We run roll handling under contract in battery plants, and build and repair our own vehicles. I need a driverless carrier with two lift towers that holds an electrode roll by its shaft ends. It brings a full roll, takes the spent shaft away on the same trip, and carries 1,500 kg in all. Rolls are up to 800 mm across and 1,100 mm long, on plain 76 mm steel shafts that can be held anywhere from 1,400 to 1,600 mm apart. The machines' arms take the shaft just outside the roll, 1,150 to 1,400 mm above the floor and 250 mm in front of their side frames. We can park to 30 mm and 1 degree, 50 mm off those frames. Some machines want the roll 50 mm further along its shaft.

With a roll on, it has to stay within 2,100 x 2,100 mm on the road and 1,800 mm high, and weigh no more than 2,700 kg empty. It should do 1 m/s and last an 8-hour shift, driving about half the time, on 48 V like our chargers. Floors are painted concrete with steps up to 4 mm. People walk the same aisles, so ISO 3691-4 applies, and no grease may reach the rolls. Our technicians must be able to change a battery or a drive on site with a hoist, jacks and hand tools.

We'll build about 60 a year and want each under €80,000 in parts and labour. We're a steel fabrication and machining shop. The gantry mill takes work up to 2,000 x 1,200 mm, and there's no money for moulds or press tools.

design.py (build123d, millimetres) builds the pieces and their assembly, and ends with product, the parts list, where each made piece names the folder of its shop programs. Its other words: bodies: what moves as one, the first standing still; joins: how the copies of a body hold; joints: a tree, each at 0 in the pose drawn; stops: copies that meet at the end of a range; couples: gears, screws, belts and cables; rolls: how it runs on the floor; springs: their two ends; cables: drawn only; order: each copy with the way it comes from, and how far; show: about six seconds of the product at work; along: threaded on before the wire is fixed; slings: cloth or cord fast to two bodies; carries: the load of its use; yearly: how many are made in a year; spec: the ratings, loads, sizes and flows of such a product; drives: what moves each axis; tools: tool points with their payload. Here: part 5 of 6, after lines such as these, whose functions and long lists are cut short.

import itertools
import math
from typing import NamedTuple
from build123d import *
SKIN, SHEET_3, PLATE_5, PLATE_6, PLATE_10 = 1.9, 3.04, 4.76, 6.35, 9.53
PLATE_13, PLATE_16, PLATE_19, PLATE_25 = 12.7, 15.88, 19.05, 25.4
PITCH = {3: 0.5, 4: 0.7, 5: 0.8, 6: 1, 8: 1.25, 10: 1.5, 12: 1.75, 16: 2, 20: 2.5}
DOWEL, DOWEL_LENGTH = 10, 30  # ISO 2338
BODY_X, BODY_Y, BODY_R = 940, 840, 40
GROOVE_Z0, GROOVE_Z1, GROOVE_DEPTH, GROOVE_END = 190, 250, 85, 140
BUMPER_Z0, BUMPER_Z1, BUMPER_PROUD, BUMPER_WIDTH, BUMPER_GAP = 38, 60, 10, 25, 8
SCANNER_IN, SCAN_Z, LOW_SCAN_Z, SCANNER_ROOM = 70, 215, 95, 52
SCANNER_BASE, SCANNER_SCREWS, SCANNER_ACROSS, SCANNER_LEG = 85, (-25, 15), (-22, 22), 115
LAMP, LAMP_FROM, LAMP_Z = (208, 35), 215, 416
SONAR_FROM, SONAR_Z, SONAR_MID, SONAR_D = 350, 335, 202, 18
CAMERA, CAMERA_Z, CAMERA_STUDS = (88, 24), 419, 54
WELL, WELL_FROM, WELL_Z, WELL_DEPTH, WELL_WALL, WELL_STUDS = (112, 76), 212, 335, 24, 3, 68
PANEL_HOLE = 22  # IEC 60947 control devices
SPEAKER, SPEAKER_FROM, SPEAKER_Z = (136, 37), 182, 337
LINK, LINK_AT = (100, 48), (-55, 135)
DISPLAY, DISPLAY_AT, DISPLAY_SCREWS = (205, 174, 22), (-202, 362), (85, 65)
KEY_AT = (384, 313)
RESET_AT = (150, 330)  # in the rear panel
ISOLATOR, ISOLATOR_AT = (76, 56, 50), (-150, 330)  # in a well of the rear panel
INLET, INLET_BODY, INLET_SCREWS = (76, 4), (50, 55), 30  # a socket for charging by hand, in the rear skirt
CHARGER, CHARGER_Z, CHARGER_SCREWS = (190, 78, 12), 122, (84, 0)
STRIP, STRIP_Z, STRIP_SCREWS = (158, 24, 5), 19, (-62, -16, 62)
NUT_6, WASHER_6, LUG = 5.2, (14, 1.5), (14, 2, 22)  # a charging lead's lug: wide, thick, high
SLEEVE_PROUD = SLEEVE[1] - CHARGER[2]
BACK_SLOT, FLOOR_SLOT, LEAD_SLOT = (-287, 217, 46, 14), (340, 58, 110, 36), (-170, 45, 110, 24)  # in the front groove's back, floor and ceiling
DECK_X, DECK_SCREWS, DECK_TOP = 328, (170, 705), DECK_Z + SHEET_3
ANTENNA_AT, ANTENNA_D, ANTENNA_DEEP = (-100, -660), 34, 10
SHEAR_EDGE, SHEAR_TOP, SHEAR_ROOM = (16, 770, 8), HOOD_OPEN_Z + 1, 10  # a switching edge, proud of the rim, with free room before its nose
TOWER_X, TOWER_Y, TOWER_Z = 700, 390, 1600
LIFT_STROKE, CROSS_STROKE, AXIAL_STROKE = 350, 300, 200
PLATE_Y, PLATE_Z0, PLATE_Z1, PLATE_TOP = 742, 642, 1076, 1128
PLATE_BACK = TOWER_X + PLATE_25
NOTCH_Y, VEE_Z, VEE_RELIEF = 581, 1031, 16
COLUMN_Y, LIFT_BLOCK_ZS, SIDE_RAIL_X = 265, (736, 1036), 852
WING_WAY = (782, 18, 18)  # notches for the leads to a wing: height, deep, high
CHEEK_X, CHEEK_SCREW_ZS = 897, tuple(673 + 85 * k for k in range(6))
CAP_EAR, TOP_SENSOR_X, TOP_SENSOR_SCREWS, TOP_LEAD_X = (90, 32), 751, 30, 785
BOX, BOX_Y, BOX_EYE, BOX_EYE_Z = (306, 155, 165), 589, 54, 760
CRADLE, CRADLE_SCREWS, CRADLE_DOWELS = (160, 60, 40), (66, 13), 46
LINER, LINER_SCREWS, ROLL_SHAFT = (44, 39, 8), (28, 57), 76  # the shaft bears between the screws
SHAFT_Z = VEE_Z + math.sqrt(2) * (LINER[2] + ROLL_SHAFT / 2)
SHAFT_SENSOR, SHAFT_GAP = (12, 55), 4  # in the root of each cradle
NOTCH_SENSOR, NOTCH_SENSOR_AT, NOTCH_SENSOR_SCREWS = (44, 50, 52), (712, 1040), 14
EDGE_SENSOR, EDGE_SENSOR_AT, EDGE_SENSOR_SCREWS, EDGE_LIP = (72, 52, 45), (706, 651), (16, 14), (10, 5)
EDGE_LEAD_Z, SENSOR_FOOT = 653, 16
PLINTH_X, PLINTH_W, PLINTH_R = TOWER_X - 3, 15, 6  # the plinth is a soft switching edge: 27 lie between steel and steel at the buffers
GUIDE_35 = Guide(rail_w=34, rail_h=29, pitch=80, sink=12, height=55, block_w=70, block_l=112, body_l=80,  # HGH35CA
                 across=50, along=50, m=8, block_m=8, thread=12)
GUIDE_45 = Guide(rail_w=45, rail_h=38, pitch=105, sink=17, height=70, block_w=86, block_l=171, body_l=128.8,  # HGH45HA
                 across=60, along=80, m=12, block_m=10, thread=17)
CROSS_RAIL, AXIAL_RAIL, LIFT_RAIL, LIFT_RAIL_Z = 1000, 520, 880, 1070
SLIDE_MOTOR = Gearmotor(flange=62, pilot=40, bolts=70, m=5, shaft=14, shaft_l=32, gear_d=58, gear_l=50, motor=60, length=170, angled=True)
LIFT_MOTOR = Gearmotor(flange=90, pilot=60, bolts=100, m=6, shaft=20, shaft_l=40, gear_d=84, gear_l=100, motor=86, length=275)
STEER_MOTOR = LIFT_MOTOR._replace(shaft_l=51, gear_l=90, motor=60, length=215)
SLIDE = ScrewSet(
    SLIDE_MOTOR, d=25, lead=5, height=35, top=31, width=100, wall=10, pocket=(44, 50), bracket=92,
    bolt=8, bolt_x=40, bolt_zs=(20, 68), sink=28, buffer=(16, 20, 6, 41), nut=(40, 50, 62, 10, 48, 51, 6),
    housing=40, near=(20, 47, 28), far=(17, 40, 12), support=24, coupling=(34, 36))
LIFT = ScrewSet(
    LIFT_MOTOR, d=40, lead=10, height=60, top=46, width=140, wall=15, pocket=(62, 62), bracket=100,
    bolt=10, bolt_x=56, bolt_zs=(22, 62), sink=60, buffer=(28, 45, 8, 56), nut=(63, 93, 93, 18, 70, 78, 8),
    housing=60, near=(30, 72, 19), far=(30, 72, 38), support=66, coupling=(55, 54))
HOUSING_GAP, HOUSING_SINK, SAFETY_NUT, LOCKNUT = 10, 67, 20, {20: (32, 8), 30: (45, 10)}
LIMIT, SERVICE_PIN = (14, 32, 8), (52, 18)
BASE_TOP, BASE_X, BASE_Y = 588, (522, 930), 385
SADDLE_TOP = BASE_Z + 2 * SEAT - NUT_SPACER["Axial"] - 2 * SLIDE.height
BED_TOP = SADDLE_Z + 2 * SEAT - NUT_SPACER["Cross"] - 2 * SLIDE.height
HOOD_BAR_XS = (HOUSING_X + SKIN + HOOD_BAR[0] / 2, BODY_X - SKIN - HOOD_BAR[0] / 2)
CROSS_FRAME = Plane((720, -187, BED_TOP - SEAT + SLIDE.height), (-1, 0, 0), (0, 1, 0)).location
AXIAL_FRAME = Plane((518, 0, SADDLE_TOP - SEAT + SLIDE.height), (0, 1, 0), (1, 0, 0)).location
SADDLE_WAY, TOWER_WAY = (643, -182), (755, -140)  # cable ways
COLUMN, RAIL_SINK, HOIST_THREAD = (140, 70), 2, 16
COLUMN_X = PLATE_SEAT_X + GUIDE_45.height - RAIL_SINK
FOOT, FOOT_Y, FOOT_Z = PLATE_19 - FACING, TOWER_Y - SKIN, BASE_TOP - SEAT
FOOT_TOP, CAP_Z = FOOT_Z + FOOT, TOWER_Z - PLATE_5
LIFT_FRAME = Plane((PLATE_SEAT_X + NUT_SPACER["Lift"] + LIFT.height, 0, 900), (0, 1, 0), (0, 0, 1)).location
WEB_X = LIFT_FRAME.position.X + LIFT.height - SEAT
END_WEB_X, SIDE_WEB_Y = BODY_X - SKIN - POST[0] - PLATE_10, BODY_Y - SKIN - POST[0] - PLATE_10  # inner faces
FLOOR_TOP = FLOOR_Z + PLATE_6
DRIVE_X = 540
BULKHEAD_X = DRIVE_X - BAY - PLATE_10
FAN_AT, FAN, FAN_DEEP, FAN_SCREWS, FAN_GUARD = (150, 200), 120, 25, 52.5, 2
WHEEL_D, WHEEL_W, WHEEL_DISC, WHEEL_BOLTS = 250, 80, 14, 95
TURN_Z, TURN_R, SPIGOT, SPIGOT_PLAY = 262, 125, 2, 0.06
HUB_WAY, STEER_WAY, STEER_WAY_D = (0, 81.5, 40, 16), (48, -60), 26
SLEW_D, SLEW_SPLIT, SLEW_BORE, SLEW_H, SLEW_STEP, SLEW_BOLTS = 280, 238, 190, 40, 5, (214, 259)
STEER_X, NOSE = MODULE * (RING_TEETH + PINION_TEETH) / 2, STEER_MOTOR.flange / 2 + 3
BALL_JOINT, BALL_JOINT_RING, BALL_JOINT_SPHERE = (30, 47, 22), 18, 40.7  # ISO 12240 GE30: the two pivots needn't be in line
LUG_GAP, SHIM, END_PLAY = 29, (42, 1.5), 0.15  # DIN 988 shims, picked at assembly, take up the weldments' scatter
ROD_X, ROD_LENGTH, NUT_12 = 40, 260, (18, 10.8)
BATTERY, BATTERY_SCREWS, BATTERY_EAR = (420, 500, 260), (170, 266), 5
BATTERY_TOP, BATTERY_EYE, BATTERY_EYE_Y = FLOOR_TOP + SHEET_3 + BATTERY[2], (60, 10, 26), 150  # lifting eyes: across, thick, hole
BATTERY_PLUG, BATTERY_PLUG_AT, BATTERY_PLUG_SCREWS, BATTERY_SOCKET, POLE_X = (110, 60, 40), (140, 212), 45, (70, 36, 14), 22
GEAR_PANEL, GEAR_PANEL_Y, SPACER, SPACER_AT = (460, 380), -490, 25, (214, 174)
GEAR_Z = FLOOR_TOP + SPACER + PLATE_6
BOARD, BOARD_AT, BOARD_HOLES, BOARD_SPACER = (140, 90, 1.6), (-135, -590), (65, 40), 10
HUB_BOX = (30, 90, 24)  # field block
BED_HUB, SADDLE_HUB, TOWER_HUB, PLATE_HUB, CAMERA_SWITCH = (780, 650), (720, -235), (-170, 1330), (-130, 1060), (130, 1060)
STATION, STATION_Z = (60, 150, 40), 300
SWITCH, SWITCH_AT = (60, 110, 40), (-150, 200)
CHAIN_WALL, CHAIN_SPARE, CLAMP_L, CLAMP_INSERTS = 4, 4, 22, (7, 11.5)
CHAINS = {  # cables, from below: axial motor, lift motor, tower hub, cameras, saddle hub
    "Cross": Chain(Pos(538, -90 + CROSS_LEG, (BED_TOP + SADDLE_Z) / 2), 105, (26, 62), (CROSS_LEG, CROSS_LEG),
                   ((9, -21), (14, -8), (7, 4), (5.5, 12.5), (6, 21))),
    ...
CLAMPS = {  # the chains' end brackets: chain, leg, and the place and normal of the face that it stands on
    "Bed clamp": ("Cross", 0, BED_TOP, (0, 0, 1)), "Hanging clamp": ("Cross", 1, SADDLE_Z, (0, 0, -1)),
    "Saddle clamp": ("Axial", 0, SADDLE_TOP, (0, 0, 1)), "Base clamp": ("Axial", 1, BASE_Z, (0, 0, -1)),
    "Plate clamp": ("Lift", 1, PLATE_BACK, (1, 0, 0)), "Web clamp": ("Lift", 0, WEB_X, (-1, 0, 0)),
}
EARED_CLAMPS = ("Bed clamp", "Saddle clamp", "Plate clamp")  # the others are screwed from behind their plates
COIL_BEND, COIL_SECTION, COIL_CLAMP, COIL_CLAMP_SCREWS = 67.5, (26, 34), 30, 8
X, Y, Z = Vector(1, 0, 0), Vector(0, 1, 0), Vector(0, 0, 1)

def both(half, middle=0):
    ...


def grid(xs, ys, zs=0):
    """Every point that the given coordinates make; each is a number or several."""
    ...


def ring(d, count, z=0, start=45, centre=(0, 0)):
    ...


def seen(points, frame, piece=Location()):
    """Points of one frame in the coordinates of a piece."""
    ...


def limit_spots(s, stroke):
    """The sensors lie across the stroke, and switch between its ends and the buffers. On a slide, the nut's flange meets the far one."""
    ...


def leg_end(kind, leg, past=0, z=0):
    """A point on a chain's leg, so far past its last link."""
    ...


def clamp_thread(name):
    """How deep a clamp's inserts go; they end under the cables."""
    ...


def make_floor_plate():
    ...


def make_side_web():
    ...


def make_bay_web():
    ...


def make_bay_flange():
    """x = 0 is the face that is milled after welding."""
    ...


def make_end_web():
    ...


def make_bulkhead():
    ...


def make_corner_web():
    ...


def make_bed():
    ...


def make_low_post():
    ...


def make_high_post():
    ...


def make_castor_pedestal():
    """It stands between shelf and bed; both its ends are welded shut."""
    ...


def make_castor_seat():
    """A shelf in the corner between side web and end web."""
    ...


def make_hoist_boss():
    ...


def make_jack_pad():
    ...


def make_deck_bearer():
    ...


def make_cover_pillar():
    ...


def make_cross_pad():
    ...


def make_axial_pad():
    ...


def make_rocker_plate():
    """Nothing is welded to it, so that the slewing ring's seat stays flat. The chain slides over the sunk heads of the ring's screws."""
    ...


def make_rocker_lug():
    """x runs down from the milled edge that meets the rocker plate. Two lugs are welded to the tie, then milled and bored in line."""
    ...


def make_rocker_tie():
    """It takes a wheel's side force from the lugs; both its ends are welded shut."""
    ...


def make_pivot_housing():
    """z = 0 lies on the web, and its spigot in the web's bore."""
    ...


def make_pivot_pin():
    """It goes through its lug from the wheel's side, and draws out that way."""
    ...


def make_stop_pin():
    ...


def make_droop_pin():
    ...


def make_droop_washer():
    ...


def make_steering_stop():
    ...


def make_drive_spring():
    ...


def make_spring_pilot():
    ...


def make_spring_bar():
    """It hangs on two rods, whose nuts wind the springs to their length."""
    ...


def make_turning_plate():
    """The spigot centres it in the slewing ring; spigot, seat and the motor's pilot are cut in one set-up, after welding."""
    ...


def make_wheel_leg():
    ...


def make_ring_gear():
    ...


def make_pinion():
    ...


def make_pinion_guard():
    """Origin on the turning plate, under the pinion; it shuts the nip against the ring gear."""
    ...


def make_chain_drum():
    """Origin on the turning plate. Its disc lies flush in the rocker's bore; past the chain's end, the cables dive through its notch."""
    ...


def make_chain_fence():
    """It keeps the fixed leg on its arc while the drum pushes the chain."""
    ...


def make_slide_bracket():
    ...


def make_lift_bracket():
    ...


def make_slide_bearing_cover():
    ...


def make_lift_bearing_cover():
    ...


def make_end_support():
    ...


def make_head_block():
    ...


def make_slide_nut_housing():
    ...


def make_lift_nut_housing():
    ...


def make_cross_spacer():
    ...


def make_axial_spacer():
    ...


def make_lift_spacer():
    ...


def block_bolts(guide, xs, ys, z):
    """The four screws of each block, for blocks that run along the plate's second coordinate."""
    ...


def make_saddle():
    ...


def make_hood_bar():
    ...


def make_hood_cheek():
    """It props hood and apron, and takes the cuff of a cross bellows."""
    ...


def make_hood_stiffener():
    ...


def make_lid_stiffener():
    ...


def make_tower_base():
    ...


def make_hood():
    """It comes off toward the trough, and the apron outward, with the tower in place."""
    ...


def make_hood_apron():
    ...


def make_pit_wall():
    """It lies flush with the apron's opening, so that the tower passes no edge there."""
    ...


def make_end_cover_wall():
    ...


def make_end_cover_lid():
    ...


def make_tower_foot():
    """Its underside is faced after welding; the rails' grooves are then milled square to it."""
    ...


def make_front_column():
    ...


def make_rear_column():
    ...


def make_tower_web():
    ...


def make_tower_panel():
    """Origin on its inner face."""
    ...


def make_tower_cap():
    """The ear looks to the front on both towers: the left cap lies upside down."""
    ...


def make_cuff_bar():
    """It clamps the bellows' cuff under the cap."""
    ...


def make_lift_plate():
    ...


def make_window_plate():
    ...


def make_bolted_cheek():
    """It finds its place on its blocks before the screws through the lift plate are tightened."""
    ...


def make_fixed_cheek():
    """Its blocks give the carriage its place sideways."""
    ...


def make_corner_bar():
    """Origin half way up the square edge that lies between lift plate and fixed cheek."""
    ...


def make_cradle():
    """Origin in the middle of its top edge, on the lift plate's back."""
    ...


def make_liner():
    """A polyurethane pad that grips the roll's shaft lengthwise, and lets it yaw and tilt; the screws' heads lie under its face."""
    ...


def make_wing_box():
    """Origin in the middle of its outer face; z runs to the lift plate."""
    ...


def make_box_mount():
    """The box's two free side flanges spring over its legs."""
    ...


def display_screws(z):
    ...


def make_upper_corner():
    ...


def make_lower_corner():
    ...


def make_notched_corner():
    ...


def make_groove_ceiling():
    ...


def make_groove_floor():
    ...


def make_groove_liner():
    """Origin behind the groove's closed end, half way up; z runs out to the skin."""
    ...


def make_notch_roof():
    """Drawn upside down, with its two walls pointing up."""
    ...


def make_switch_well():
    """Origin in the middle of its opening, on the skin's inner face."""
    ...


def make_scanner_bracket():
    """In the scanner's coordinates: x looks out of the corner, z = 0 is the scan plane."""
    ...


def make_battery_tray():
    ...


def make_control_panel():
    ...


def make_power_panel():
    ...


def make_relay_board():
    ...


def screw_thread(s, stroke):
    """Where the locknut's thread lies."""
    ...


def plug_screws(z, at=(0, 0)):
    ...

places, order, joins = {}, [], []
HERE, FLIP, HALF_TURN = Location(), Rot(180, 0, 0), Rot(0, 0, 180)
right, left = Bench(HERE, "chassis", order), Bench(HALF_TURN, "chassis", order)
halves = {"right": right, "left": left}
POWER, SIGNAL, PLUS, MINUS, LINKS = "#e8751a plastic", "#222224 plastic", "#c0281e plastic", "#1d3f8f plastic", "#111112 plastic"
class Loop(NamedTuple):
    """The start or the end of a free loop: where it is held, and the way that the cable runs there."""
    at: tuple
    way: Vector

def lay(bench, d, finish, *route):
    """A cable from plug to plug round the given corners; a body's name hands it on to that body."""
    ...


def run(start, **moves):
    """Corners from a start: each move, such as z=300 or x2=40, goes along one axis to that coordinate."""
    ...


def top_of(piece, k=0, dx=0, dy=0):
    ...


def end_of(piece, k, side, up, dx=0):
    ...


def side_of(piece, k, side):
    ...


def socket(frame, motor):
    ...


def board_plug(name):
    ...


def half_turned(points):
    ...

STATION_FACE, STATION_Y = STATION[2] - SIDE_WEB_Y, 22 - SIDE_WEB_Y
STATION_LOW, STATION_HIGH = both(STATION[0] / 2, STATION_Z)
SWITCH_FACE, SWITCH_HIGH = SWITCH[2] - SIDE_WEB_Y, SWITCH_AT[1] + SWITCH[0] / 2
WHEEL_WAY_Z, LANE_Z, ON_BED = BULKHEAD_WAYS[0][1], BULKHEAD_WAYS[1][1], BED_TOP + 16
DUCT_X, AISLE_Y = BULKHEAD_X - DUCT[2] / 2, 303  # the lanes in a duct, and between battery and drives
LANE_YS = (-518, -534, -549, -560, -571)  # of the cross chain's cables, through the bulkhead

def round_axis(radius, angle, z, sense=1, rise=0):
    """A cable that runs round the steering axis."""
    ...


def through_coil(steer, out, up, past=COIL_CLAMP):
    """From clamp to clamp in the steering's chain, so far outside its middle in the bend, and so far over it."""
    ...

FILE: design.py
def wire_steered_drive(half, side):
    """Along the wheel bay, in a sagging loop on to the rocker, and through its chain; they are tied down at the drum only."""
    rocker, steer, drive = f"{side} rocker", f"{side} steer", half.at(Pos(DRIVE_X, 0, 0))

    def to_drum(lane, start, out, up):
        route = through_coil(steer, out, up)
        x, (u, v, z), way = 9 * lane - 255, route[0].at, route[0].way
        y = v + (x - u) * way.Y / way.X
        return [*run((start[0] - DRIVE_X, *start[1:]), z=WHEEL_WAY_Z, x=x), Loop((x, -290, WHEEL_WAY_Z), Y), Loop((x, -245, z - 6), Vector(0, 2, -1).normalized()),
                rocker, Loop((x, y - 75, z - 12), Vector(0, 2, 1).normalized()), Loop((x, y - 25, z), Y), (x, y, z), *route]

    low, plug = TURN_Z + PLATE_19 + 27, socket(Pos(STEER_X, 0, TURN_Z) * Rot(0, 0, 90), STEER_MOTOR)
    *_, end = route = to_drum(0, top_of("Servo drive", 0, dy=62), 0, 7.5)
    lay(drive, 9, POWER, *route, tuple(Vector(*end.at) + end.way * 22), *run((*STEER_WAY, end.at[2]), z=TURN_Z - 50),
        *run((plug[0], plug[1] - 50, TURN_Z - 50), z=plug[2], y=plug[1]))
    for lane, (d, finish, out, up, radius, dx) in enumerate(((7, POWER, 4, -1.5, 55, 4.5), (7, POWER, -4, -1.5, 63, 12.5),
                                                             (8, SIGNAL, 4, -9, 39, -12), (7, POWER, -4, -9, 47, -3.5)), 1):
        lay(drive, d, finish, *to_drum(lane, top_of("Traction drive", dx=21, dy=61 - 9 * lane), out, up),
            round_axis(radius, -10, low + 7, rise=-0.25), round_axis(radius, 36, low),
            *run((HUB_WAY[0] + dx, HUB_WAY[1], low), z=TURN_Z - 36, y=135))


def through_chain(kind, z, moving, past=CLAMP_L):
    """From clamp to clamp, at z across the chain; the last point is the cable's way out."""
    chain = CHAINS[kind]
    out = Vector(*leg_end(kind, 0, 1)) - Vector(*leg_end(kind, 0))
    into_bend = [-CHAIN_SPARE if kind == "Lift" else -chain.legs[0], -chain.legs[1]]
    return [Loop(leg_end(kind, 0, past, z), -out), Loop(leg_end(kind, 0, into_bend[0], z), -out),
            moving, Loop(leg_end(kind, 1, into_bend[1], z), out), Loop(leg_end(kind, 1, past, z), out)]


def hang_chains(half, side):
    carriers = ["chassis", *(f"{side} {kind.lower()}" for kind in CHAINS)]
    for (kind, chain), (fixed, moving) in zip(CHAINS.items(), itertools.pairwise(carriers)):
        thick, wide = chain.section
        for z in both((wide - thick) / 2):
            lay(half.at(body=fixed), thick, LINKS, *through_chain(kind, z, moving, 0))
    thick, wide = COIL_SECTION
    for z in both((wide - thick) / 2):
        lay(half.at(Pos(DRIVE_X, 0, 0), f"{side} rocker"), thick, LINKS, *through_coil(f"{side} steer", 0, z, 0))


def to_saddle(side, k, start, rise):
    """From the middle bay over the bed and through the cross chain, to where it starts to rise through the saddle."""
    across = CHAINS["Cross"].cables[k][1]
    (x, _, z), y = leg_end("Cross", 0, 0, across), LANE_YS[k]
    ramp = [(BULKHEAD_X + 50, y, LANE_Z), (x - 50, y, z)] if abs(z - LANE_Z) > 2 else []
    return [*start(y, LANE_Z if ramp else z), *ramp, (x, y, z), *through_chain("Cross", across, f"{side} cross"), (SADDLE_WAY[0], rise, z)]


def to_tower(side, k, rise, x, y):
    """On through the axial chain, to the corner under the tower's way."""
    across = CHAINS["Axial"].cables[k][1]
    _, leg, z = leg_end("Axial", 0, 0, across)
    *_, out = route = through_chain("Axial", across, f"{side} axial")
    return [(SADDLE_WAY[0], rise - 72, z), (SADDLE_WAY[0], leg, z), *route, (out.at[0] + 50, out.at[1], z), (x, y, z)]


def wire_slides(half, side):
    saddle, tower = half.at(body=f"{side} cross"), half.at(body=f"{side} axial")
    from_drive = lambda k, dy=-32: lambda y, z: run(top_of("Servo drive", k, dy=dy), z=325, y=y, z2=z)
    from_station = lambda x: lambda y, z: run((x, STATION_FACE, STATION_Z), y=y, z=z)
    from_switch = lambda y, z: run((SWITCH_AT[0] + 46, SWITCH_FACE - 7, SWITCH_HIGH), z=z, y=y)
    cross, axial, lift = socket(CROSS_FRAME * HALF_TURN, SLIDE_MOTOR), socket(AXIAL_FRAME, SLIDE_MOTOR), socket(LIFT_FRAME, LIFT_MOTOR)
    lay(half, 9, POWER, *from_drive(3, -58)(-590, LANE_Z), (cross[0], -590, LANE_Z), (cross[0], -480, cross[2]), cross)
    low, beside = SADDLE_TOP + 6, axial[0] - 30
    lay(half, 9, POWER, *to_saddle(side, 0, from_drive(1), -162), (SADDLE_WAY[0], -226, low), (560, -226, low), (beside, -190, low),
        (beside, -128, low), (beside, -84, axial[2]), *run((beside, *axial[1:]), x=axial[0]))
    lay(half, 14, POWER, *to_saddle(side, 1, from_drive(2), -137), *to_tower(side, 0, -137, TOWER_WAY[0] + 14, TOWER_WAY[1]),
        (TOWER_WAY[0] + 14, TOWER_WAY[1], BASE_TOP), (lift[0], TOWER_WAY[1], lift[2]), lift)
    hub_x = WEB_X - 18
    lay(half, 7, SIGNAL, *to_saddle(side, 2, from_station(-5), -131), *to_tower(side, 1, -131, TOWER_WAY[0] - 2, TOWER_WAY[1] + 9),
        (TOWER_WAY[0] - 2, TOWER_WAY[1] + 9, 720), *run((hub_x, TOWER_HUB[0] - 44, 820), z=TOWER_HUB[1], y=TOWER_HUB[0] - HUB_BOX[0] / 2))
    *_, out = route = through_chain("Lift", CHAINS["Lift"].cables[1][1], f"{side} lift")
    over, switch = route[0].at[2] + 40, (PLATE_BACK + 10, CAMERA_SWITCH[0] - HUB_BOX[0] / 2, CAMERA_SWITCH[1] + 25)
    lay(half, 5.5, SIGNAL, *to_saddle(side, 3, from_switch, -126), *to_tower(side, 2, -126, TOWER_WAY[0] - 14, TOWER_WAY[1] + 17),
        (TOWER_WAY[0] - 14, TOWER_WAY[1] + 17, 735), (WEB_X - 6, -200, 880), (WEB_X - 6, -200, 940), *run((WEB_X - 6, -222, 1040), z=over), (*route[0].at[:2], over), *route,
        *run((*out.at[:2], PLATE_TOP - 6), y=-120), (switch[0], 75, PLATE_TOP - 6), *run((switch[0], 95, switch[2]), y=switch[1]))
    hub = (SADDLE_HUB[0] - HUB_BOX[0] / 2, SADDLE_HUB[1] + 35, SADDLE_TOP + 12)
    lay(half, 6, SIGNAL, *to_saddle(side, 4, from_station(41), -124), (SADDLE_WAY[0] + 3, -150, hub[2]), (hub[0] - 28, *hub[1:]), hub)
    edge = (HOOD_BAR_XS[1], 2.5 - SHEAR_EDGE[1] / 2, SHEAR_TOP - SHEAR_EDGE[2])
    lay(saddle, 4, SIGNAL, *run(edge, z=SADDLE_TOP + 22), *run((edge[0] - 18, edge[1], SADDLE_TOP + 10), y=SADDLE_HUB[1] - 25,
                                                                x=SADDLE_HUB[0] + HUB_BOX[0] / 2))
    for k, way in enumerate((-1, 1)):
        x, y, z = seen(limit_spots(SLIDE, CROSS_STROKE), CROSS_FRAME)[k]
        lay(half, 4, SIGNAL, *run((x + LIMIT[1] / 2, y, z + 5), x=774 + 6 * k, y=-440), *run((738 + 6 * k, -520, z + 5), y=6 * way - BED_HUB[1],
                                                                                             x=BED_HUB[0] - HUB_BOX[0] / 2))
        x, y, z = seen(limit_spots(SLIDE, AXIAL_STROKE), AXIAL_FRAME)[k]
        lay(saddle, 4, SIGNAL, (x, y - LIMIT[1] / 2, z + 5), (x, -45, z + 5), *run((x if k else 685, -100, z + 5), y=SADDLE_HUB[1] + 15,
                                                                                   x=SADDLE_HUB[0] + way * HUB_BOX[0] / 2))
        x, y, z = seen(limit_spots(LIFT, LIFT_STROKE), LIFT_FRAME)[k]
        lay(tower, 4, SIGNAL, *run((x - 5, y - LIMIT[1] / 2, z), y=-115, z=TOWER_HUB[1] + 20 * way, y2=TOWER_HUB[0] + HUB_BOX[0] / 2))


def wire_tower(half, side):
    tower, carriage, front = half.at(body=f"{side} axial"), half.at(body=f"{side} lift"), -1 if side == "right" else 1
    reach, half_box = HUB_BOX[1] / 2, HUB_BOX[0] / 2
    lay(tower, 4, SIGNAL, *run((TOP_LEAD_X, front * (TOWER_Y + 3), CAP_Z - 2.7), y=TOWER_HUB[0], z=1520),
        *run((WEB_X - 15, TOWER_HUB[0], 1450), z=TOWER_HUB[1] + reach))
    end, beside = (CHEEK_X, PLINTH_W / 2 - FOOT_Y, FOOT_TOP + 20), COLUMN_Y + COLUMN[1] / 2 + 4  # the plinth's lead passes under both rails
    lay(tower, 4, SIGNAL, *run(end, x=CHEEK_X + 16, y=-beside, x2=CHEEK_X - 10), *run((CHEEK_X - 50, -beside, FOOT_TOP + 4), x=COLUMN_X - 6, y=-225, x2=WEB_X - 26),
        *run((WEB_X - 26, -225, TOWER_HUB[1] + 24), y=TOWER_HUB[0] - half_box - 20), (WEB_X - 20, TOWER_HUB[0] - half_box, TOWER_HUB[1] + 24))
    *_, out = route = through_chain("Lift", CHAINS["Lift"].cables[0][1], f"{side} lift")
    lay(tower, 5.5, SIGNAL, (*route[0].at[:2], TOWER_HUB[1] - reach), *route, *run((*out.at[:2], PLATE_HUB[1]), y=PLATE_HUB[0] - half_box))
    for way in (-1, 1):
        def to_box(x, start, down, y):
            return run((PLATE_BACK + x, *start), y=down, z=sum(LIFT_BLOCK_ZS) / 2, y2=way * 340, z2=WING_WAY[0], y3=way * y)

        from_hub = lambda x, y: to_box(x, (PLATE_HUB[0] + half_box, PLATE_HUB[1] + 8 * way), PLATE_HUB[0] + 36 + 5 * way, y)
        notch_y, edge_y, tail = way * NOTCH_SENSOR_AT[0], way * EDGE_SENSOR_AT[0], SHAFT_Z - ROLL_SHAFT / 2 - SHAFT_GAP - SHAFT_SENSOR[1]
        *lead, last = from_hub(1.8, 500)
        lay(carriage, 3.3, SIGNAL, *lead, *run(last, z=728, y=notch_y, z2=NOTCH_SENSOR_AT[1] - NOTCH_SENSOR[1] / 2))
        *lead, last = from_hub(5.3, 500)
        lay(carriage, 3.3, SIGNAL, *lead, *run(last, z=728, y=notch_y, z2=tail - 30), *run((PLATE_BACK + CRADLE[2] / 2, way * NOTCH_Y, tail - 30), z=tail))
        *lead, last = from_hub(8.8, 480)
        lay(carriage, 3.3, SIGNAL, *lead, *run(last, z=720), *run((PLATE_BACK + 20, edge_y, 720), z=EDGE_LEAD_Z, x=TOWER_X))
        lay(carriage, 4.5, SIGNAL, *to_box(12.9, (CAMERA_SWITCH[0] + way * half_box, CAMERA_SWITCH[1] - 25), CAMERA_SWITCH[0] + way * 34, 515),
            *run((PLATE_BACK + 20, way * 538, BOX_EYE_Z + 10), y=way * (BOX_Y - 30)))


def wire_skin(half):
    inner, outer = both(HUB_BOX[0] / 2, BED_HUB[0])
    lamp, sonar, button = SKIN + 3, 40, SKIN + WELL_DEPTH + 36  # how far their backs lie behind the skin's face
    behind = -SIDE_WEB_Y - PLATE_10 - 7.5  # between web and groove
    for s in (-1, 1):
        port = lambda k: s * (BED_HUB[1] + 12.5 * k)
        lay(half, 4, SIGNAL, *run((BODY_X - LAMP_FROM, s * (BODY_Y - lamp), ON_BED), y=port(3), x=inner))
        lay(half, 4, SIGNAL, *run((BODY_X - lamp, port(3), ON_BED), x=outer))
        lay(half, 4, SIGNAL, *run((BODY_X - SONAR_FROM, s * (BODY_Y - sonar), SONAR_Z), y=s * 770, x=662, z=ON_BED, y2=port(1), x2=inner))
        lay(half, 4, SIGNAL, *run((BODY_X - sonar, s * (BODY_Y - SONAR_FROM), SONAR_Z), x=880, z=ON_BED),
            *run((845, s * 550, ON_BED), y=port(0), x=outer))
        back = (BODY_X - WELL_FROM, button - BODY_Y, WELL_Z) if s < 0 else (BODY_X - SPEAKER_FROM, BODY_Y - SKIN - 25, SPEAKER_Z)
        lay(half, 5, SIGNAL, *run(back, y=s * 757, x=690, z=ON_BED, y2=port(2), x2=inner))
        lay(half, 7, SIGNAL, *run((s * -inner, -612, ON_BED), x=s * -62, z=STATION_Z, y=STATION_FACE))
        for lane, (z, up) in enumerate(((142, 200), (160, 212))):  # a scanner's safety lead, and its data lead
            back = [(s * (BODY_X - SCANNER_IN - v / math.sqrt(2)), SCANNER_IN - BODY_Y + v / math.sqrt(2), z) for v in (55, 78)]
            along = run((s * 785, behind, z), x=s * (745 + 10 * lane), z=up)
            if lane:
                x = SWITCH_AT[0] - 38 + 5 * s
                lay(half, 5.5, SIGNAL, *back, *along, *run((x, behind, up), z=308, y=STATION_Y, z2=SWITCH_HIGH))
            else:
                lay(half, 6, SIGNAL, *back, *along, *run((s * 85, behind, up), z=150, x=s * 42, y=STATION_Y, z2=STATION_LOW))
    lay(half, 4, SIGNAL, *run((BODY_X - sonar, SONAR_MID, CAMERA_Z), x=862, y=470), *run((830, 530, CAMERA_Z), y=BED_HUB[1] - 12.5, x=outer))
    lay(half, 5, SIGNAL, *run((BODY_X - 26, 0, CAMERA_Z), x=862, y=-470), (822, -601, CAMERA_Z + 10),
        *run((SWITCH_AT[0] + 36, -601, CAMERA_Z + 10), y=SWITCH_FACE - 7, z=SWITCH_HIGH))
    lay(half, 5, SIGNAL, *run((BODY_X - button, BODY_Y - WELL_FROM, WELL_Z), x=858, z=ON_BED, y=BED_HUB[1] + 20, x2=outer))
    lay(half, 4, SIGNAL, *run((BODY_X - SKIN - 25, *LINK_AT), x=846, z=BED_TOP + 10, y=-490),
        *run((818, -540, BED_TOP + 10), y=25 - BED_HUB[1], x=outer))
    lay(half, 5, SIGNAL, *run((0, 26 - BODY_Y, CAMERA_Z), y=STATION_Y - 8, x=SWITCH_AT[0] + 46, z=SWITCH_HIGH))
    lay(half, 4, SIGNAL, *run((SONAR_MID, sonar - BODY_Y, CAMERA_Z), y=-770, x=25, y2=STATION_Y, z=STATION_HIGH))
    lay(half, 4, SIGNAL, *run((-46, BUMPER_WIDTH - BUMPER_PROUD - BODY_Y, FLOOR_TOP + 3.5), y=-770, z=118, y2=STATION_Y - 8, z2=STATION_LOW))
    lay(half, 4, SIGNAL, *run((FAN_AT[0] - FAN / 2, STATION_Y - 8, FAN_AT[1] + 40), x=62, z=STATION_LOW))
    lay(half, 4, SIGNAL, *run((SWITCH_AT[0] + SWITCH[1] / 2, STATION_Y, SWITCH_HIGH - 10), x=-62, z=STATION_LOW))


def wire_drives(half):
    units = [("Traction drive", 0), *(("Servo drive", k) for k in range(4))]
    for n, (piece, k) in enumerate(units):
        x, _, z = top_of(piece, k)
        lay(half, 10 if n else 14, POWER, *run(top_of("Power distributor", dx=10, dy=36 - 16 * n), z=300, x=x, z2=z))
    for n, (a, b) in enumerate(itertools.pairwise(units)):
        start = end_of(*a, -1, 110 + 20 * (n % 2))
        lay(half, 4, SIGNAL, *run(start, y=start[1] - 18, x=top_of(*b)[0], y2=start[1]))
    end = end_of(*units[0], -1, 150)
    lay(half, 5, SIGNAL, *run((62, STATION_FACE, STATION_LOW + 8), y=-665, x=end[0], z=end[2], y2=end[1]))

def wire_supply():
    """On the rear panel, in the left half's frame."""
    plus, bus, minus = grid([v - BATTERY_PLUG_AT[0] for v in (-POLE_X, 0, POLE_X)], -BATTERY_PLUG_AT[1] - BATTERY_PLUG[1] / 2, BATTERY_TOP + 24)
    down_to = lambda end, z: [(*end[:2], z), end]
    link = lambda d, finish, a, z, b, *via: lay(left, d, finish, *run(a, z=z), *via, *down_to(b, z))
    end = top_of("Main fuse", dy=28)
    lay(left, 13, PLUS, *run(plus, y=-320), (end[0], -440, plus[2]), *down_to(end, plus[2]))
    lay(left, 13, MINUS, *run(minus, y=-300), *down_to(top_of("Power distributor", dx=-21), minus[2]))
    lay(left, 5, SIGNAL, *run(bus, y=-300), (bus[0], -380, 362), *run((bus[0], -650, 362), x=-30, y=STATION_Y + 8, z=STATION_HIGH))
    for dx, end in ((-20, top_of("Main fuse", dy=-28)), (20, top_of("Contactor", 0, -10, 20))):
        pole = (ISOLATOR_AT[0] + dx, SKIN + WELL_DEPTH + WELL_WALL + ISOLATOR[2] - BODY_Y, ISOLATOR_AT[1])
        lay(left, 13, PLUS, *run(pole, y=-700), *down_to(end, ISOLATOR_AT[1]))
    link(13, PLUS, top_of("Contactor", 0, -10, -20), 215, top_of("Contactor", 1, 10, -20))
    end = end_of("Power distributor", 0, -1, 32)
    lay(left, 13, PLUS, *run(end_of("Contactor", 1, 1, 32), y=-511, x=end[0], y2=end[1]))
    for finish, dx, up in ((PLUS, -15, 26), (MINUS, 15, 42)):
        start = end_of("Power distributor", 0, 1, up, dx)
        lay(left, 13, finish, *run(start, y=-AISLE_Y, x=-DUCT_X, y2=AISLE_Y, x2=-start[0], y3=-start[1]))
    end = end_of("Charge fuse", 0, -1, 22)
    lay(left, 11, PLUS, *run(end_of("Contactor", 0, -1, 22, -12), y=-662, x=end[0], y2=end[1]))
    for d, finish, a, b, y in ((5, PLUS, "Control fuse", "Contactor", -612), (11, PLUS, "Charge contactor", "Charge fuse", -590),
                               (5, PLUS, "Precharge unit", "Power distributor", -410), (4, MINUS, "Precharge unit", "Power distributor", -390)):
        lay(left, d, finish, (side_of(a, 0, 1), y, GEAR_Z + 25), (side_of(b, 0, -1), y, GEAR_Z + 25))
    end = end_of("Power distributor", 0, -1, 17, -24)
    lay(left, 11, MINUS, *run(end_of("Charge contactor", 0, 1, 17), y=-519, x=end[0], y2=end[1]))
    link(5, PLUS, top_of("Control fuse", dy=-15), GEAR_Z + 110, top_of("Converter", dx=-20, dy=-45))
    start, end, z = top_of("Converter", dx=-30, dy=34), top_of("Power distributor", dx=-21, dy=-35), GEAR_Z + 85
    link(5, MINUS, start, z, end, (start[0], -516, z), (end[0], -516, z))
    end = end_of("Precharge unit", 0, -1, 35)
    lay(left, 6, POWER, *run(end_of("Contactor", 0, 1, 35, -10), y=-532, x=end[0], y2=end[1]))
    link(6, SIGNAL, top_of("Precharge unit", dy=-30), 200, top_of("Contactor", 1, -12, 22), (-190, -500, 200))  # the second contactor's coil
    for d, start, via, z, plug in ((8, top_of("Converter", dy=35), [], 175, "supply"),  # a coil's lead also brings back its contactor's mirror contact
                                   (6, top_of("Contactor", 0, 14, 22), [(-35, -524), (DUCT_X, -524)], 193, "main A"),
                                   (6, top_of("Precharge unit", 0, -12, 10), [(-202, -AISLE_Y), (DUCT_X, -AISLE_Y)], 165, "main B"),
                                   (6, top_of("Charge contactor", 0, 14, 24), [], 184, "charge")):
        lane = [(x, y, z) for x, y in via or [(DUCT_X, start[1])]]
        end = board_plug(plug)
        lay(right, d, SIGNAL, *half_turned([*run(start, z=z), *lane]), (-DUCT_X, min(end[1] + 60, -495), z), *down_to(end, z))
    y, fuse, back = INLET_BODY[1] - BODY_Y, top_of("Charge fuse", dy=15), top_of("Charge contactor", 0, -12, 20)  # both on the battery's side of the contactor
    lay(left, 11, PLUS, *run((12, y, CHARGER_Z - 4), y=-672, z=235), *down_to(fuse, 235))
    lay(left, 11, MINUS, *run((-12, y, CHARGER_Z - 4), y=-672, z=250), *down_to(back, 250))
    lay(left, 4, SIGNAL, *run((0, y, CHARGER_Z + 14), y=STATION_Y - 8, z=STATION_LOW))
    lay(left, 4, SIGNAL, *run((RESET_AT[0], 40 - BODY_Y, RESET_AT[1]), y=STATION_Y), (STATION[1] / 2, STATION_Y, STATION_HIGH - 8))


def wire_controls():
    """On the front panel."""
    lug = lambda side: (side * (STRIP_SCREWS[1] - LUG[0]), SLEEVE_PROUD + LUG[2] - BODY_Y, CHARGER_Z + side * STRIP_Z)
    for side, finish, lane, dy in ((1, PLUS, CHARGER_Z + STRIP_Z, -8), (-1, MINUS, 110, -24)):
        x, far, top = half_turned([top_of("Charge contactor", 0, 12 * side, dy)])[0]
        lay(right, 11, finish, *run(lug(side), y=-670), *run((-DUCT_X, -670, lane), y=far, z=214, x=x, z2=top))
    for d, a, z, b in ((7, board_plug("stops"), 225, top_of("Safety controller", 0, -28, -35)),
                       (7, board_plug("logic"), 228, top_of("Safety controller", 0, -28, 0)),
                       (6, top_of("Safety controller", 0, 28, 0), 220, top_of("Navigation computer", 0, -40, 0)),
                       (5, top_of("Navigation computer", 0, -20, 38), 262, top_of("Wireless client", dy=-35))):
        via = [(top_of("Navigation computer")[0] - 40, -512, z), (-150, -512, z)] if z > 250 else []
        lay(right, d, SIGNAL, *run(a, z=z), *via, (*b[:2], z), b)
    x, y, z = top_of("Safety controller", 0, -5, -25)
    lay(right, 7, SIGNAL, *run((x, STATION_FACE, STATION_LOW + 10), y=y, z=z))
    x, y, z = top_of("Safety controller", 0, 10, -15)
    lay(right, 7, SIGNAL, *run((x, y, z), z=222, x=DUCT_X, y=-420), *run((DUCT_X, -320, 188), y=660, x=30, z=STATION_Z + 15, y2=-STATION_FACE))
    x, y, z = top_of("Navigation computer", 0, -55, -38)
    lay(right, 5.5, SIGNAL, *run((SWITCH_AT[0] + 40, SWITCH_FACE, SWITCH_HIGH - 12), y=-648, z=270, x=x), (x, y, 240), (x, y, z))
    x, y, z = top_of("Navigation computer", 0, 50, 20)
    lay(right, 5.5, SIGNAL, *run((x, y, z), z=176, x=DUCT_X, y=645, x2=-SWITCH_AT[0] - 20, y2=-SWITCH_FACE))
    x, y, z = top_of("Navigation computer", 0, 20, -35)
    lay(right, 6, SIGNAL, *run((DISPLAY_AT[0], 18 - BODY_Y, DISPLAY_AT[1]), y=LEAD_SLOT[1] - BODY_Y, z=GROOVE_Z0 + 24),
        *run((LEAD_SLOT[0] + 38, LEAD_SLOT[1] - BODY_Y, GROOVE_Z0 + 40), z=340, y=-655, x=x, z2=250), (x, y, 200), (x, y, z))
    x, z = -side_of("Converter", 0, 1), 126  # the key works the converter's remote input
    lay(right, 5, SIGNAL, *run((KEY_AT[0], 45 - BODY_Y, KEY_AT[1]), y=-762), *run((-192, -762, KEY_AT[1] + 12), y=-650, z=z, x=-DUCT_X, y2=545, x2=x))
    x, y, z = top_of("Wireless client", dx=13, dy=25)
    lay(right, 3, SIGNAL, *run((*ANTENNA_AT, DECK_TOP - ANTENNA_DEEP), z=395, x=x, y=y, z2=z))


for side, half in halves.items():
    wire_steered_drive(half, side)
    wire_slides(half, side)
    wire_tower(half, side)
    wire_skin(half)
    wire_drives(half)
wire_supply()
wire_controls()
for side, half in halves.items():
    hang_chains(half, side)


# ---------------------------------------------------------------- Pieces
S355, S235, DC01 = "structural steel S355", "mild steel S235", "steel DC01"
DARK, WHITE, FRAME, BLACK = "#454648 paint", "#f6f6f4 paint", "#2a2b2d paint", "#111112 plastic"
MADE = {
    (S355, FRAME): ["Floor plate", "Side web", "End web", "Bulkhead", "Corner web", "Bed", "Low post", "High post", "Castor seat", "Castor pedestal",
                    "Bay web", "Bay flange", "Deck bearer", "Cover pillar", "Hoist boss", "Jack pad", "Cross pad", "Rocker plate", "Spring bar",
                    "Spring pilot", "Droop pin", "Rocker lug", "Rocker tie", "Turning plate", "Wheel leg", "Scanner bracket"],
    (S355, DARK): ["Saddle", "Axial pad", "Hood bar", "Tower base", "Tower foot", "Front column", "Rear column", "Tower web", "Lift plate",
                   "Window plate", "Bolted cheek", "Fixed cheek", "Cradle", "Box mount"],
    (S235, DARK): ["Hood stiffener", "Lid stiffener"],
    (S355, "blackened steel"): ["Slide nut housing", "Lift nut housing", "Head block", "End support", "Slide bearing cover", "Lift bearing cover",
                                "Cuff bar", "Corner bar", "Pivot housing", "Stop pin", "Droop washer", "Steering stop"],
    (S355, "steel"): ["Cross spacer", "Axial spacer", "Lift spacer"],
    ("steel C45", "blackened steel"): ["Ring gear", "Pinion", "Pivot pin"],
    ("spring steel", "#1d3f8f paint"): ["Drive spring"],
    ("aluminium 6061-T6", "aluminium"): ["Slide bracket", "Lift bracket"],
    ("aluminium 5052-H32", "aluminium"): ["Control panel", "Power panel"],
    ("aluminium 5052-H32", WHITE): ["Tower cap"],
    (DC01, DARK): ["Hood", "Hood apron", "Pit wall", "Hood cheek", "End cover wall", "End cover lid", "Tower panel", "Wing box", "Deck",
                   "Battery tray"],
    (DC01, WHITE): ["Front panel", "Rear panel", "Side panel", "Front skirt", "Rear skirt", "Side skirt", "Upper corner", "Lower corner",
                    "Notched corner", "Groove ceiling", "Groove floor", "Groove liner", "Groove strip", "Notch roof"],
    ("TPU", "#2c2d2f plastic"): ["Liner"],
    ("phenolic laminate", BLACK): ["Charging block"],
    ("brass C360", "brass"): ["Charging strip", "Contact sleeve"],
    ("PA12", BLACK): ["Switch well", "Pinion guard", "Chain drum", "Chain fence"],
    ("FR4", "green plastic"): ["Relay board"],
}


def threads(points, way, d, depth, pitch=None, male=False):
    return [{"male": male, "d": d, "pitch": pitch or PITCH[d], "from": list(p), "to": list(Vector(*p) - way * depth)} for p in points]


def bought(name, grams, finish="steel", material="steel", *tapped, **more):
    return {"bought": name, "grams": grams, "finish": finish, "material": material, **({"threads": sum(tapped, [])} if tapped else {}), **more}


ORIGIN, CASE = [(0, 0, 0)], ("#202124 paint", "aluminium")
SLIDE_SERVO = "servo gearmotor 48 V 400 W with brake, multi-turn encoder and 5:1 planetary gearbox"
LIFT_SERVO = "servo gearmotor 48 V 1 kW with 5 N m brake, multi-turn encoder and 10:1 planetary gearbox"
STEER_SERVO = "servo gearmotor 48 V 400 W with brake, multi-turn absolute encoder and 40:1 planetary gearbox"
HUB_SERVO = "wheel hub servo gearmotor 48 V 2 kW with 10 N m hand-release brake, encoder, shaft seal and 32:1 planetary gearbox"
SLEWING = "sealed four-point slewing bearing 190 x 280 x 40"
CASTOR = "twin-wheel swivel castor 150 x 60, trail 65, crowned antistatic polyurethane on iron, 2000 kg"
PIVOT_BEARING = "maintenance-free spherical plain bearing GE30, 30 x 47 x 22"
SLIDE_SCREW, LIFT_SCREW = "ball screw 25 x 5 with flange nut and machined ends", "ball screw 40 x 10 with flange nut, safety nut and machined ends"
BELLOWS = ("#0e0e0f plastic", "fabric")

pieces = {name: {"folder": name.lower().replace(" ", "_"), "material": material, "finish": finish} for (material, finish),
          names in MADE.items() for name in names}
for name in places:
    kind, _, size = name.rpartition(" screw ")
    if standard := {"Cap": "ISO4762", "Button": "ISO7380", "Panel": "ISO7380", "Sunk": "ISO10642", "Set": "ISO4026"}.get(kind):
        pieces[name] = {"bought": f"{standard} {size}", "finish": "#d9d9d6 paint" if kind == "Panel" else "blackened steel"}
for kind, guide, length, series, kg_m, grams in (("Cross", GUIDE_35, CROSS_RAIL, "HGH35CA", 6.3, 1450),
        ("Axial", GUIDE_35, AXIAL_RAIL, "HGH35CA", 6.3, 1450), ("Lift", GUIDE_45, LIFT_RAIL, "HGH45HA", 10.4, 3610)):
    pieces[f"{kind} rail"] = bought(f"linear guide {series}, rail {length}", round(kg_m * length))
    pieces[f"{kind} block"] = bought(f"linear guide {series}, rail {length}", grams, "steel", "steel",
                                     threads(block_bolts(guide, 0, 0, guide.height), Z, guide.block_m, guide.thread))
for name, catalogue, grams in (("Slide thrust bearing", "paired angular contact ball bearings 7204 DB, 20 x 47 x 28", 110),
                               ("Lift thrust bearing", "paired angular contact ball bearings 7306 DB, 30 x 72 x 38", 350),
                               ("Lift foot bearing", "sealed ball bearing 6306, 30 x 72 x 19", 175)):
    pieces[f"{name} outer ring"] = pieces[f"{name} inner ring"] = bought(catalogue, grams)
for name, s, stroke, catalogue, grams in (("Cross", SLIDE, CROSS_STROKE, SLIDE_SCREW, 1500), ("Axial", SLIDE, AXIAL_STROKE, SLIDE_SCREW, 1150),
                                          ("Lift", LIFT, LIFT_STROKE, LIFT_SCREW, 5300)):
    start, end = screw_thread(s, stroke)
    pieces[f"{name} ball screw"] = bought(catalogue, grams, "steel", "steel", threads([(0, 0, end)], Z, s.near[0], end - start, s.near[0] / 20, True))
for name, s in (("Slide", SLIDE), ("Lift", LIFT)):
    bore = s.near[0]
    pieces[f"{name} locknut"] = bought(f"precision locknut M{bore}x{bore / 20:g}", 30 if s is SLIDE else 65, "blackened steel", "steel",
                                       threads(ORIGIN, -Z, bore, LOCKNUT[bore][1], bore / 20))
    pieces[f"{name} coupling"] = bought(f"clamp-hub disc coupling {s.coupling[0]} x {s.coupling[1]}, keyed bores {s.motor.shaft}",
                                        80 if s is SLIDE else 320, "aluminium", "aluminium")
    pieces[f"{name} buffer"] = bought(f"polyurethane buffer {s.buffer[0]} x {s.buffer[1]} with M{s.buffer[2]} stud", 10 if s is SLIDE else 35,
                                      "#c8881e plastic", "TPU", threads(ORIGIN, Z, s.buffer[2], s.buffer[2] + 2, male=True))
for name, (kind, *_) in CLAMPS.items():
    chain = CHAINS[kind]
    (thick, wide), length = chain.section, round(math.pi * chain.radius + sum(chain.legs))
    if name in EARED_CLAMPS:
        pieces[name] = bought(f"energy chain {thick} x {wide}, R{chain.radius:g}, {length} long, with end bracket", 25, BLACK, "PA6")
    else:
        pieces[name] = bought(f"end bracket for energy chain {thick} x {wide}", 25, BLACK, "PA6",
                              threads(grid(0, both(CLAMP_INSERTS[0])), -Z, 5, clamp_thread(name)))
pieces |= {
    "Slide end bearing outer ring": {"bought": "BEARING 6203"},
    "Slide end bearing inner ring": {"bought": "BEARING 6203"},
    "Dowel": {"bought": f"ISO2338 {DOWEL}x{DOWEL_LENGTH}"},
    "Stud": {"bought": "STUD M4x10", "finish": WHITE},
    "Nut M4": {"bought": "ISO4032 M4"},
    "Nut M6": {"bought": "ISO4032 M6", "finish": "brass"},
    "Sunk screw M6x30": {"bought": "ISO10642 M6x30", "finish": "brass"},  # brass, as it carries the charging current
    "Cable lug": bought("right-angled cable lug 35 mm2, M6", 15, "tin", "copper"),
    "Pivot shim": bought(f"shim ring DIN 988 {BALL_JOINT[0]} x {SHIM[0]} x {SHIM[1]}", 8),
    "Pivot bearing outer ring": bought(PIVOT_BEARING, 75),
    "Pivot bearing inner ring": bought(PIVOT_BEARING, 70),
    "Rocker clamp": bought(f"energy chain {COIL_SECTION[0]} x {COIL_SECTION[1]}, R{COIL_BEND} both ways, 490 long, with end bracket", 25, BLACK, "PA6"),
    "Drum clamp": bought(f"end bracket for energy chain {COIL_SECTION[0]} x {COIL_SECTION[1]}", 25, BLACK, "PA6"),
    "Spring rod": {"bought": f"ROD M12x{ROD_LENGTH}"},
    "Nut M12": {"bought": "ISO4032 M12"},
    "Spring washer": bought("conical spring washer DIN 6796 for M6", 1),
    "Panel spacer": bought("hexagon spacer M6 x 25, male-female", 14, "zinc steel", "steel", threads(ORIGIN, Z, 6, 6, male=True),
                           threads([(0, 0, SPACER)], Z, 6, 15)),
    "Board spacer": bought("hexagon spacer M3 x 10, male-female", 2, "brass", "brass", threads(ORIGIN, Z, 3, 4.5, male=True),
                           threads([(0, 0, BOARD_SPACER)], Z, 3, 7.5)),
    "Slide ball nut": bought(SLIDE_SCREW, 390),
    "Lift ball nut": bought(LIFT_SCREW, 1900),
    "Slide gearmotor": bought(SLIDE_SERVO, 2500, *CASE),
    "Slide motor shaft": bought(SLIDE_SERVO, 90),
    "Lift gearmotor": bought(LIFT_SERVO, 7000, *CASE),
    "Lift motor shaft": bought(LIFT_SERVO, 200),
    "Steering gearmotor": bought(STEER_SERVO, 4200, "#c8321e paint", "aluminium"),
    "Steering motor shaft": bought(STEER_SERVO, 225),
    "Hub gearmotor": bought(HUB_SERVO, 21000, *CASE),
    "Hub flange": bought(HUB_SERVO, 2700, "steel", "steel", threads(ring(WHEEL_BOLTS, 6, WHEEL_DISC - WHEEL_W / 2, 0), -Z, 10, WHEEL_DISC)),
    "Drive wheel": bought("drive wheel 250 x 80, polyurethane on iron, 1500 kg", 11000, "#a8552e plastic", "polyurethane"),
    "Slewing outer ring": bought(SLEWING, 4500, "steel", "steel", threads(ring(SLEW_BOLTS[1], 6, SLEW_H, 0), Z, 8, 18)),
    "Slewing inner ring": bought(SLEWING, 4400, "steel", "steel", threads(ring(SLEW_BOLTS[0], 6, 0, 0), -Z, 8, 18)),
    "Castor plate": bought(CASTOR, 2600, "zinc steel"),
    "Castor fork": bought(CASTOR, 4800, "zinc steel"),
    "Castor wheel": bought(CASTOR, 3700, "#a8552e plastic", "polyurethane"),
    "Limit sensor": bought("flat inductive limit sensor 24 V, range 4", 20, "#d8a020 plastic", "PBT"),
    "Cross bellows": bought("pleated way cover, polyurethane-coated fabric, 608 x 156, open 400", 700, *BELLOWS),
    "Axial bellows": bought("flat pleated way cover, polyurethane-coated fabric, 786 wide, open 230", 300, *BELLOWS),
    "Pit bellows": bought("flat pleated way cover with end frames, polyurethane-coated fabric, 786 wide, open 250", 450, *BELLOWS),
    "Foot bellows": bought("pleated way cover, polyurethane-coated fabric, 744 x 184, open 390", 300, *BELLOWS),
    "Tower bellows": bought("pleated way cover with end frames, polyurethane-coated fabric, 780 x 197, open 480", 1500, *BELLOWS),
    "Bumper": bought("safety switching edge 25 x 22, two channels", 1900, "#1a1a1b rubber", "rubber EPDM"),
    "Shear edge": bought("safety switching edge 8 x 16, two channels", 110, "#1a1a1b rubber", "rubber EPDM"),
    "Plinth edge": bought("safety switching edge 15 x 32 with two moulded corners, two channels", 400, "#454648 rubber", "rubber EPDM"),
    "Laser scanner": bought("safety laser scanner 24 V 4 W, 20 m, with Ethernet", 700, BLACK, "aluminium",
                            threads(grid(SCANNER_SCREWS, SCANNER_ACROSS, -SCANNER_BASE), -Z, 5, 9)),
    "Signal lamp": bought("LED signal strip 24 V 3 W", 60, "#3b3d39 plastic", "PC"),
    "Speaker": bought("voice annunciator 24 V 5 W", 180, "#3d3d3f plastic", "ABS"),
    "Optical link": bought("optical data link to the station, 24 V 2 W", 120, "#47484a plastic", "PC"),
    "Depth camera": bought("depth camera 90 x 65 degrees, 3 m, power over Ethernet 3 W", 110, "#26272a plastic", "aluminium"),
    "Ultrasonic sensor": bought("ultrasonic sensor M18, 24 V", 35, "#26272a plastic", "PBT", threads(ORIGIN, Z, SONAR_D, 40, 1, True)),
    "Sensor nut": bought("sensor nut M18x1", 6, "steel", "brass", threads(ORIGIN, -Z, SONAR_D, 4, 1)),
    "Stop button": bought("emergency stop button 22 mm, two break contacts, 24 V 6 A", 70, "#e0201c plastic", "PA6",
                          threads(ORIGIN, Z, PANEL_HOLE, 38, 1, True)),
    "Stop collar": bought("emergency stop collar 62 mm", 10, "#f2b91d plastic", "PA6"),
    "Key switch": bought("vehicle key switch 22 mm, 24 V 20 A", 80, "#3a3b3d plastic", "PA6", threads(ORIGIN, Z, PANEL_HOLE, 45, 1, True)),
    "Reset button": bought("lit push button 22 mm, 24 V 3 A", 40, "#1d5fbf plastic", "PA6", threads(ORIGIN, Z, PANEL_HOLE, 40, 1, True)),
    "Button nut": bought("panel nut M22x1", 5, BLACK, "PA6", threads(ORIGIN, -Z, PANEL_HOLE, 6, 1)),
    "Display": bought("touch display 7 inch, 24 V 8 W", 900, "#4d4e50 plastic", "ABS",
                      threads(seen(display_screws(0), Pos(-DISPLAY_AT[0], -DISPLAY_AT[1])), -Z, 4, 9)),
    "Pull": bought("snap-in pull with grip lip, 96 x 46", 20, "#f6f6f4 plastic", "ABS"),
    "Antenna": bought("snap-in puck antenna 34, 2.4 and 5 GHz", 20, BLACK, "PA6"),
    "Top sensor": bought("laser distance sensor 24 V", 90, "#3a3b3d plastic", "aluminium", threads(grid(both(TOP_SENSOR_SCREWS), 0), Z, 5, 9)),
    "Notch sensor": bought("obstacle photo sensor in guard, 24 V", 180, DARK, "aluminium"),
    "Shaft sensor": bought("inductive sensor M12, 24 V, range 8", 25, "steel", "brass", threads(ORIGIN, Z, *SHAFT_SENSOR, 1, True)),
    "Shaft sensor nut": bought("sensor nut M12x1", 4, "steel", "brass", threads(ORIGIN, -Z, SHAFT_SENSOR[0], 4, 1)),
    "Edge sensor": bought("clearance photo sensor in guard, 24 V", 260, DARK, "aluminium"),
    "Docking camera": bought("docking camera with lens, power over Ethernet 4 W", 450, BLACK, "aluminium"),
    "Battery": bought("lithium iron phosphate battery 48 V 200 Ah with protection, thermistors, management, socket and lifting eyes, 300 A", 88000,
                      "#3c8a3f paint", "steel", threads(plug_screws(BATTERY[2], BATTERY_PLUG_AT), Z, 6, 12)),
    "Battery plug": bought("screw-locked battery plug 80 V 320 A with data contacts", 450, "#8d9094 plastic", "PA6"),
    "Charging socket": bought("touch-proof charging socket 80 V 80 A with pilot contact and lid", 220, BLACK, "PA6"),
    "Cable duct": bought("open cable duct 25 x 100, 520 long", 290, "#8d9094 plastic", "PVC"),
    "Traction drive": bought("servo drive 48 V 50 A, 120 A peak, with safe torque off and brake output", 1500, *CASE),
    "Servo drive": bought("servo drive 48 V 25 A, 70 A peak, with safe torque off and brake output", 750, *CASE),
    "Power distributor": bought("fused distribution block 48 V 250 A, six ways", 450, "#8d9094 plastic", "PA6"),
    "Navigation computer": bought("fanless navigation computer and motion controller 24 V 40 W", 1200, "aluminium", "aluminium"),
    "Safety controller": bought("safety controller 24 V 6 W", 500, "#e8c21a plastic", "PC"),
    "Wireless client": bought("wireless client 24 V 5 W", 300, "#2c4f8a paint", "aluminium"),
    "Contactor": bought("DC contactor 48 V 250 A with mirror contact, coil 24 V", 450, BLACK, "PBT"),
    "Charge contactor": bought("two-pole DC contactor 48 V 125 A with mirror contact, coil 24 V", 550, BLACK, "PBT"),
    "Charge fuse": bought("fuse 125 A 80 V in its holder", 120, BLACK, "PBT"),
    "Main fuse": bought("fuse 250 A 80 V in its holder", 200, BLACK, "PBT"),
    "Control fuse": bought("fuse 15 A 80 V in its holder", 40, BLACK, "PBT"),
    "Precharge unit": bought("precharge relay 48 V with 22 ohm resistor and contactor output", 160, "#8d9094 plastic", "PBT"),
    "Isolator": bought("battery isolator switch 48 V 300 A", 350, "#c8321e plastic", "PBT",
                       threads([(0, 0, 9)], Z, PANEL_HOLE, 9 + WELL_WALL, 1, True)),
    "Converter": bought("DC-DC converter 48 V to 24 V 480 W with remote input", 900, "aluminium", "aluminium"),
    "Sensor hub": bought("two-channel safety input and output block 24 V 1.5 W, eight ports", 150, "#d8a020 plastic", "PBT"),
    "Camera switch": bought("Ethernet switch, powered by its uplink, two powering ports", 150, "#2c4f8a paint", "aluminium"),
    "Ethernet switch": bought("Ethernet switch 24 V 30 W, eight ports with power over Ethernet", 450, "#2c4f8a paint", "aluminium"),
    "I-O station": bought("safety input and output station 24 V 4 W, sixteen ports", 550, "#e8c21a plastic", "PBT"),
    "Bulkhead grommet": bought("oblong cable grommet 130 x 32", 20, "black rubber", "rubber EPDM"),
    "Web grommet": bought("oblong cable grommet 110 x 70", 22, "black rubber", "rubber EPDM"),
    "Lead grommet": bought("oblong cable grommet 110 x 24", 8, "black rubber", "rubber EPDM"),
    "Round grommet": bought("long cable grommet 26 x 22", 6, "black rubber", "rubber EPDM"),
    "Hub grommet": bought("long oblong cable grommet 40 x 16", 7, "black rubber", "rubber EPDM"),
    "Fan guard": bought("wire finger guard 120", 35, "chrome"),
    "Fan": bought("fan 120 x 25, 24 V 4 W", 160, BLACK, "PBT"),
}


def placed(piece, shape):
    return [place * shape for place in places[piece]]


if __name__ == "__main__":
    assembly = Compound(children=[
        *placed("Floor plate", make_floor_plate()),  # Floor plate
        *placed("Side web", make_side_web()),  # Side web
        *placed("Bulkhead", make_bulkhead()),  # Bulkhead
        *placed("End web", make_end_web()),  # End web
        *placed("Bay web", make_bay_web()),  # Bay web
        *placed("Bay flange", make_bay_flange()),  # Bay flange
        *placed("Hoist boss", make_hoist_boss()),  # Hoist boss
        *placed("Jack pad", make_jack_pad()),  # Jack pad
        *placed("Castor seat", make_castor_seat()),  # Castor seat
        *placed("Corner web", make_corner_web()),  # Corner web
        *placed("Bed", make_bed()),  # Bed
        *placed("Low post", make_low_post()),  # Low post
        *placed("High post", make_high_post()),  # High post
        *placed("Cross pad", make_cross_pad()),  # Cross pad
        *placed("Cover pillar", make_cover_pillar()),  # Cover pillar
        *placed("Deck bearer", make_deck_bearer()),  # Deck bearer
        *placed("Control panel", make_control_panel()),  # Control panel
        *placed("Relay board", make_relay_board()),  # Relay board
        *placed("Power panel", make_power_panel()),  # Power panel
        *placed("Rocker plate", make_rocker_plate()),  # Rocker plate
        *placed("Rocker lug", make_rocker_lug()),  # Rocker lug
        *placed("Rocker tie", make_rocker_tie()),  # Rocker tie
        *placed("Pivot housing", make_pivot_housing()),  # Pivot housing
        *placed("Castor pedestal", make_castor_pedestal()),  # Castor pedestal
        *placed("Stop pin", make_stop_pin()),  # Stop pin
        *placed("Droop pin", make_droop_pin()),  # Droop pin
        *placed("Droop washer", make_droop_washer()),  # Droop washer
        *placed("Steering stop", make_steering_stop()),  # Steering stop
        *placed("Spring bar", make_spring_bar()),  # Spring bar
        *placed("Spring pilot", make_spring_pilot()),  # Spring pilot
        *placed("Drive spring", make_drive_spring()),  # Drive spring
        *placed("Ring gear", make_ring_gear()),  # Ring gear
        *placed("Turning plate", make_turning_plate()),  # Turning plate
        *placed("Wheel leg", make_wheel_leg()),  # Wheel leg
        *placed("Pinion", make_pinion()),  # Pinion
        *placed("Pinion guard", make_pinion_guard()),  # Pinion guard
        *placed("Chain drum", make_chain_drum()),  # Chain drum
        *placed("Chain fence", make_chain_fence()),  # Chain fence
        *placed("Pivot pin", make_pivot_pin()),  # Pivot pin
        *placed("Scanner bracket", make_scanner_bracket()),  # Scanner bracket
        *placed("Battery tray", make_battery_tray()),  # Battery tray
        *placed("Slide nut housing", make_slide_nut_housing()),  # Slide nut housing
        *placed("Slide bracket", make_slide_bracket()),  # Slide bracket
        *placed("Slide bearing cover", make_slide_bearing_cover()),  # Slide bearing cover
        *placed("End support", make_end_support()),  # End support
        *placed("Cross spacer", make_cross_spacer()),  # Cross spacer
        *placed("Axial spacer", make_axial_spacer()),  # Axial spacer
        *placed("Lift spacer", make_lift_spacer()),  # Lift spacer
        *placed("Saddle", make_saddle()),  # Saddle
        *placed("Axial pad", make_axial_pad()),  # Axial pad
        *placed("Hood bar", make_hood_bar()),  # Hood bar
        *placed("Tower base", make_tower_base()),  # Tower base
        *placed("Hood cheek", make_hood_cheek()),  # Hood cheek
        *placed("End cover wall", make_end_cover_wall()),  # End cover wall
        *placed("End cover lid", make_end_cover_lid()),  # End cover lid
        *placed("Lid stiffener", make_lid_stiffener()),  # Lid stiffener
        *placed("Tower foot", make_tower_foot()),  # Tower foot
        *placed("Front column", make_front_column()),  # Front column
        *placed("Rear column", make_rear_column()),  # Rear column
        *placed("Tower web", make_tower_web()),  # Tower web
        *placed("Lift nut housing", make_lift_nut_housing()),  # Lift nut housing
        *placed("Lift bracket", make_lift_bracket()),  # Lift bracket
        *placed("Head block", make_head_block()),  # Head block
        *placed("Lift bearing cover", make_lift_bearing_cover()),  # Lift bearing cover
        *placed("Lift plate", make_lift_plate()),  # Lift plate
        *placed("Corner bar", make_corner_bar()),  # Corner bar
        *placed("Fixed cheek", make_fixed_cheek()),  # Fixed cheek
        *placed("Bolted cheek", make_bolted_cheek()),  # Bolted cheek
        *placed("Cradle", make_cradle()),  # Cradle
        *placed("Liner", make_liner()),  # Liner
        *placed("Box mount", make_box_mount()),  # Box mount
        *placed("Wing box", make_wing_box()),  # Wing box
        *placed("Cuff bar", make_cuff_bar()),  # Cuff bar
        *placed("Tower cap", make_tower_cap()),  # Tower cap
        *placed("Tower panel", make_tower_panel()),  # Tower panel
        *placed("Hood", make_hood()),  # Hood
        *placed("Hood stiffener", make_hood_stiffener()),  # Hood stiffener
        *placed("Hood apron", make_hood_apron()),  # Hood apron
        *placed("Pit wall", make_pit_wall()),  # Pit wall
        *placed("Window plate", make_window_plate()),  # Window plate
        *placed("Lower corner", make_lower_corner()),  # Lower corner
        *placed("Groove floor", make_groove_floor()),  # Groove floor
        *placed("Groove ceiling", make_groove_ceiling()),  # Groove ceiling
        *placed("Upper corner", make_upper_corner()),  # Upper corner
        *placed("Switch well", make_switch_well()),  # Switch well
        *placed("Notched corner", make_notched_corner()),  # Notched corner
        *placed("Notch roof", make_notch_roof()),  # Notch roof
        *placed("Groove liner", make_groove_liner()),  # Groove liner
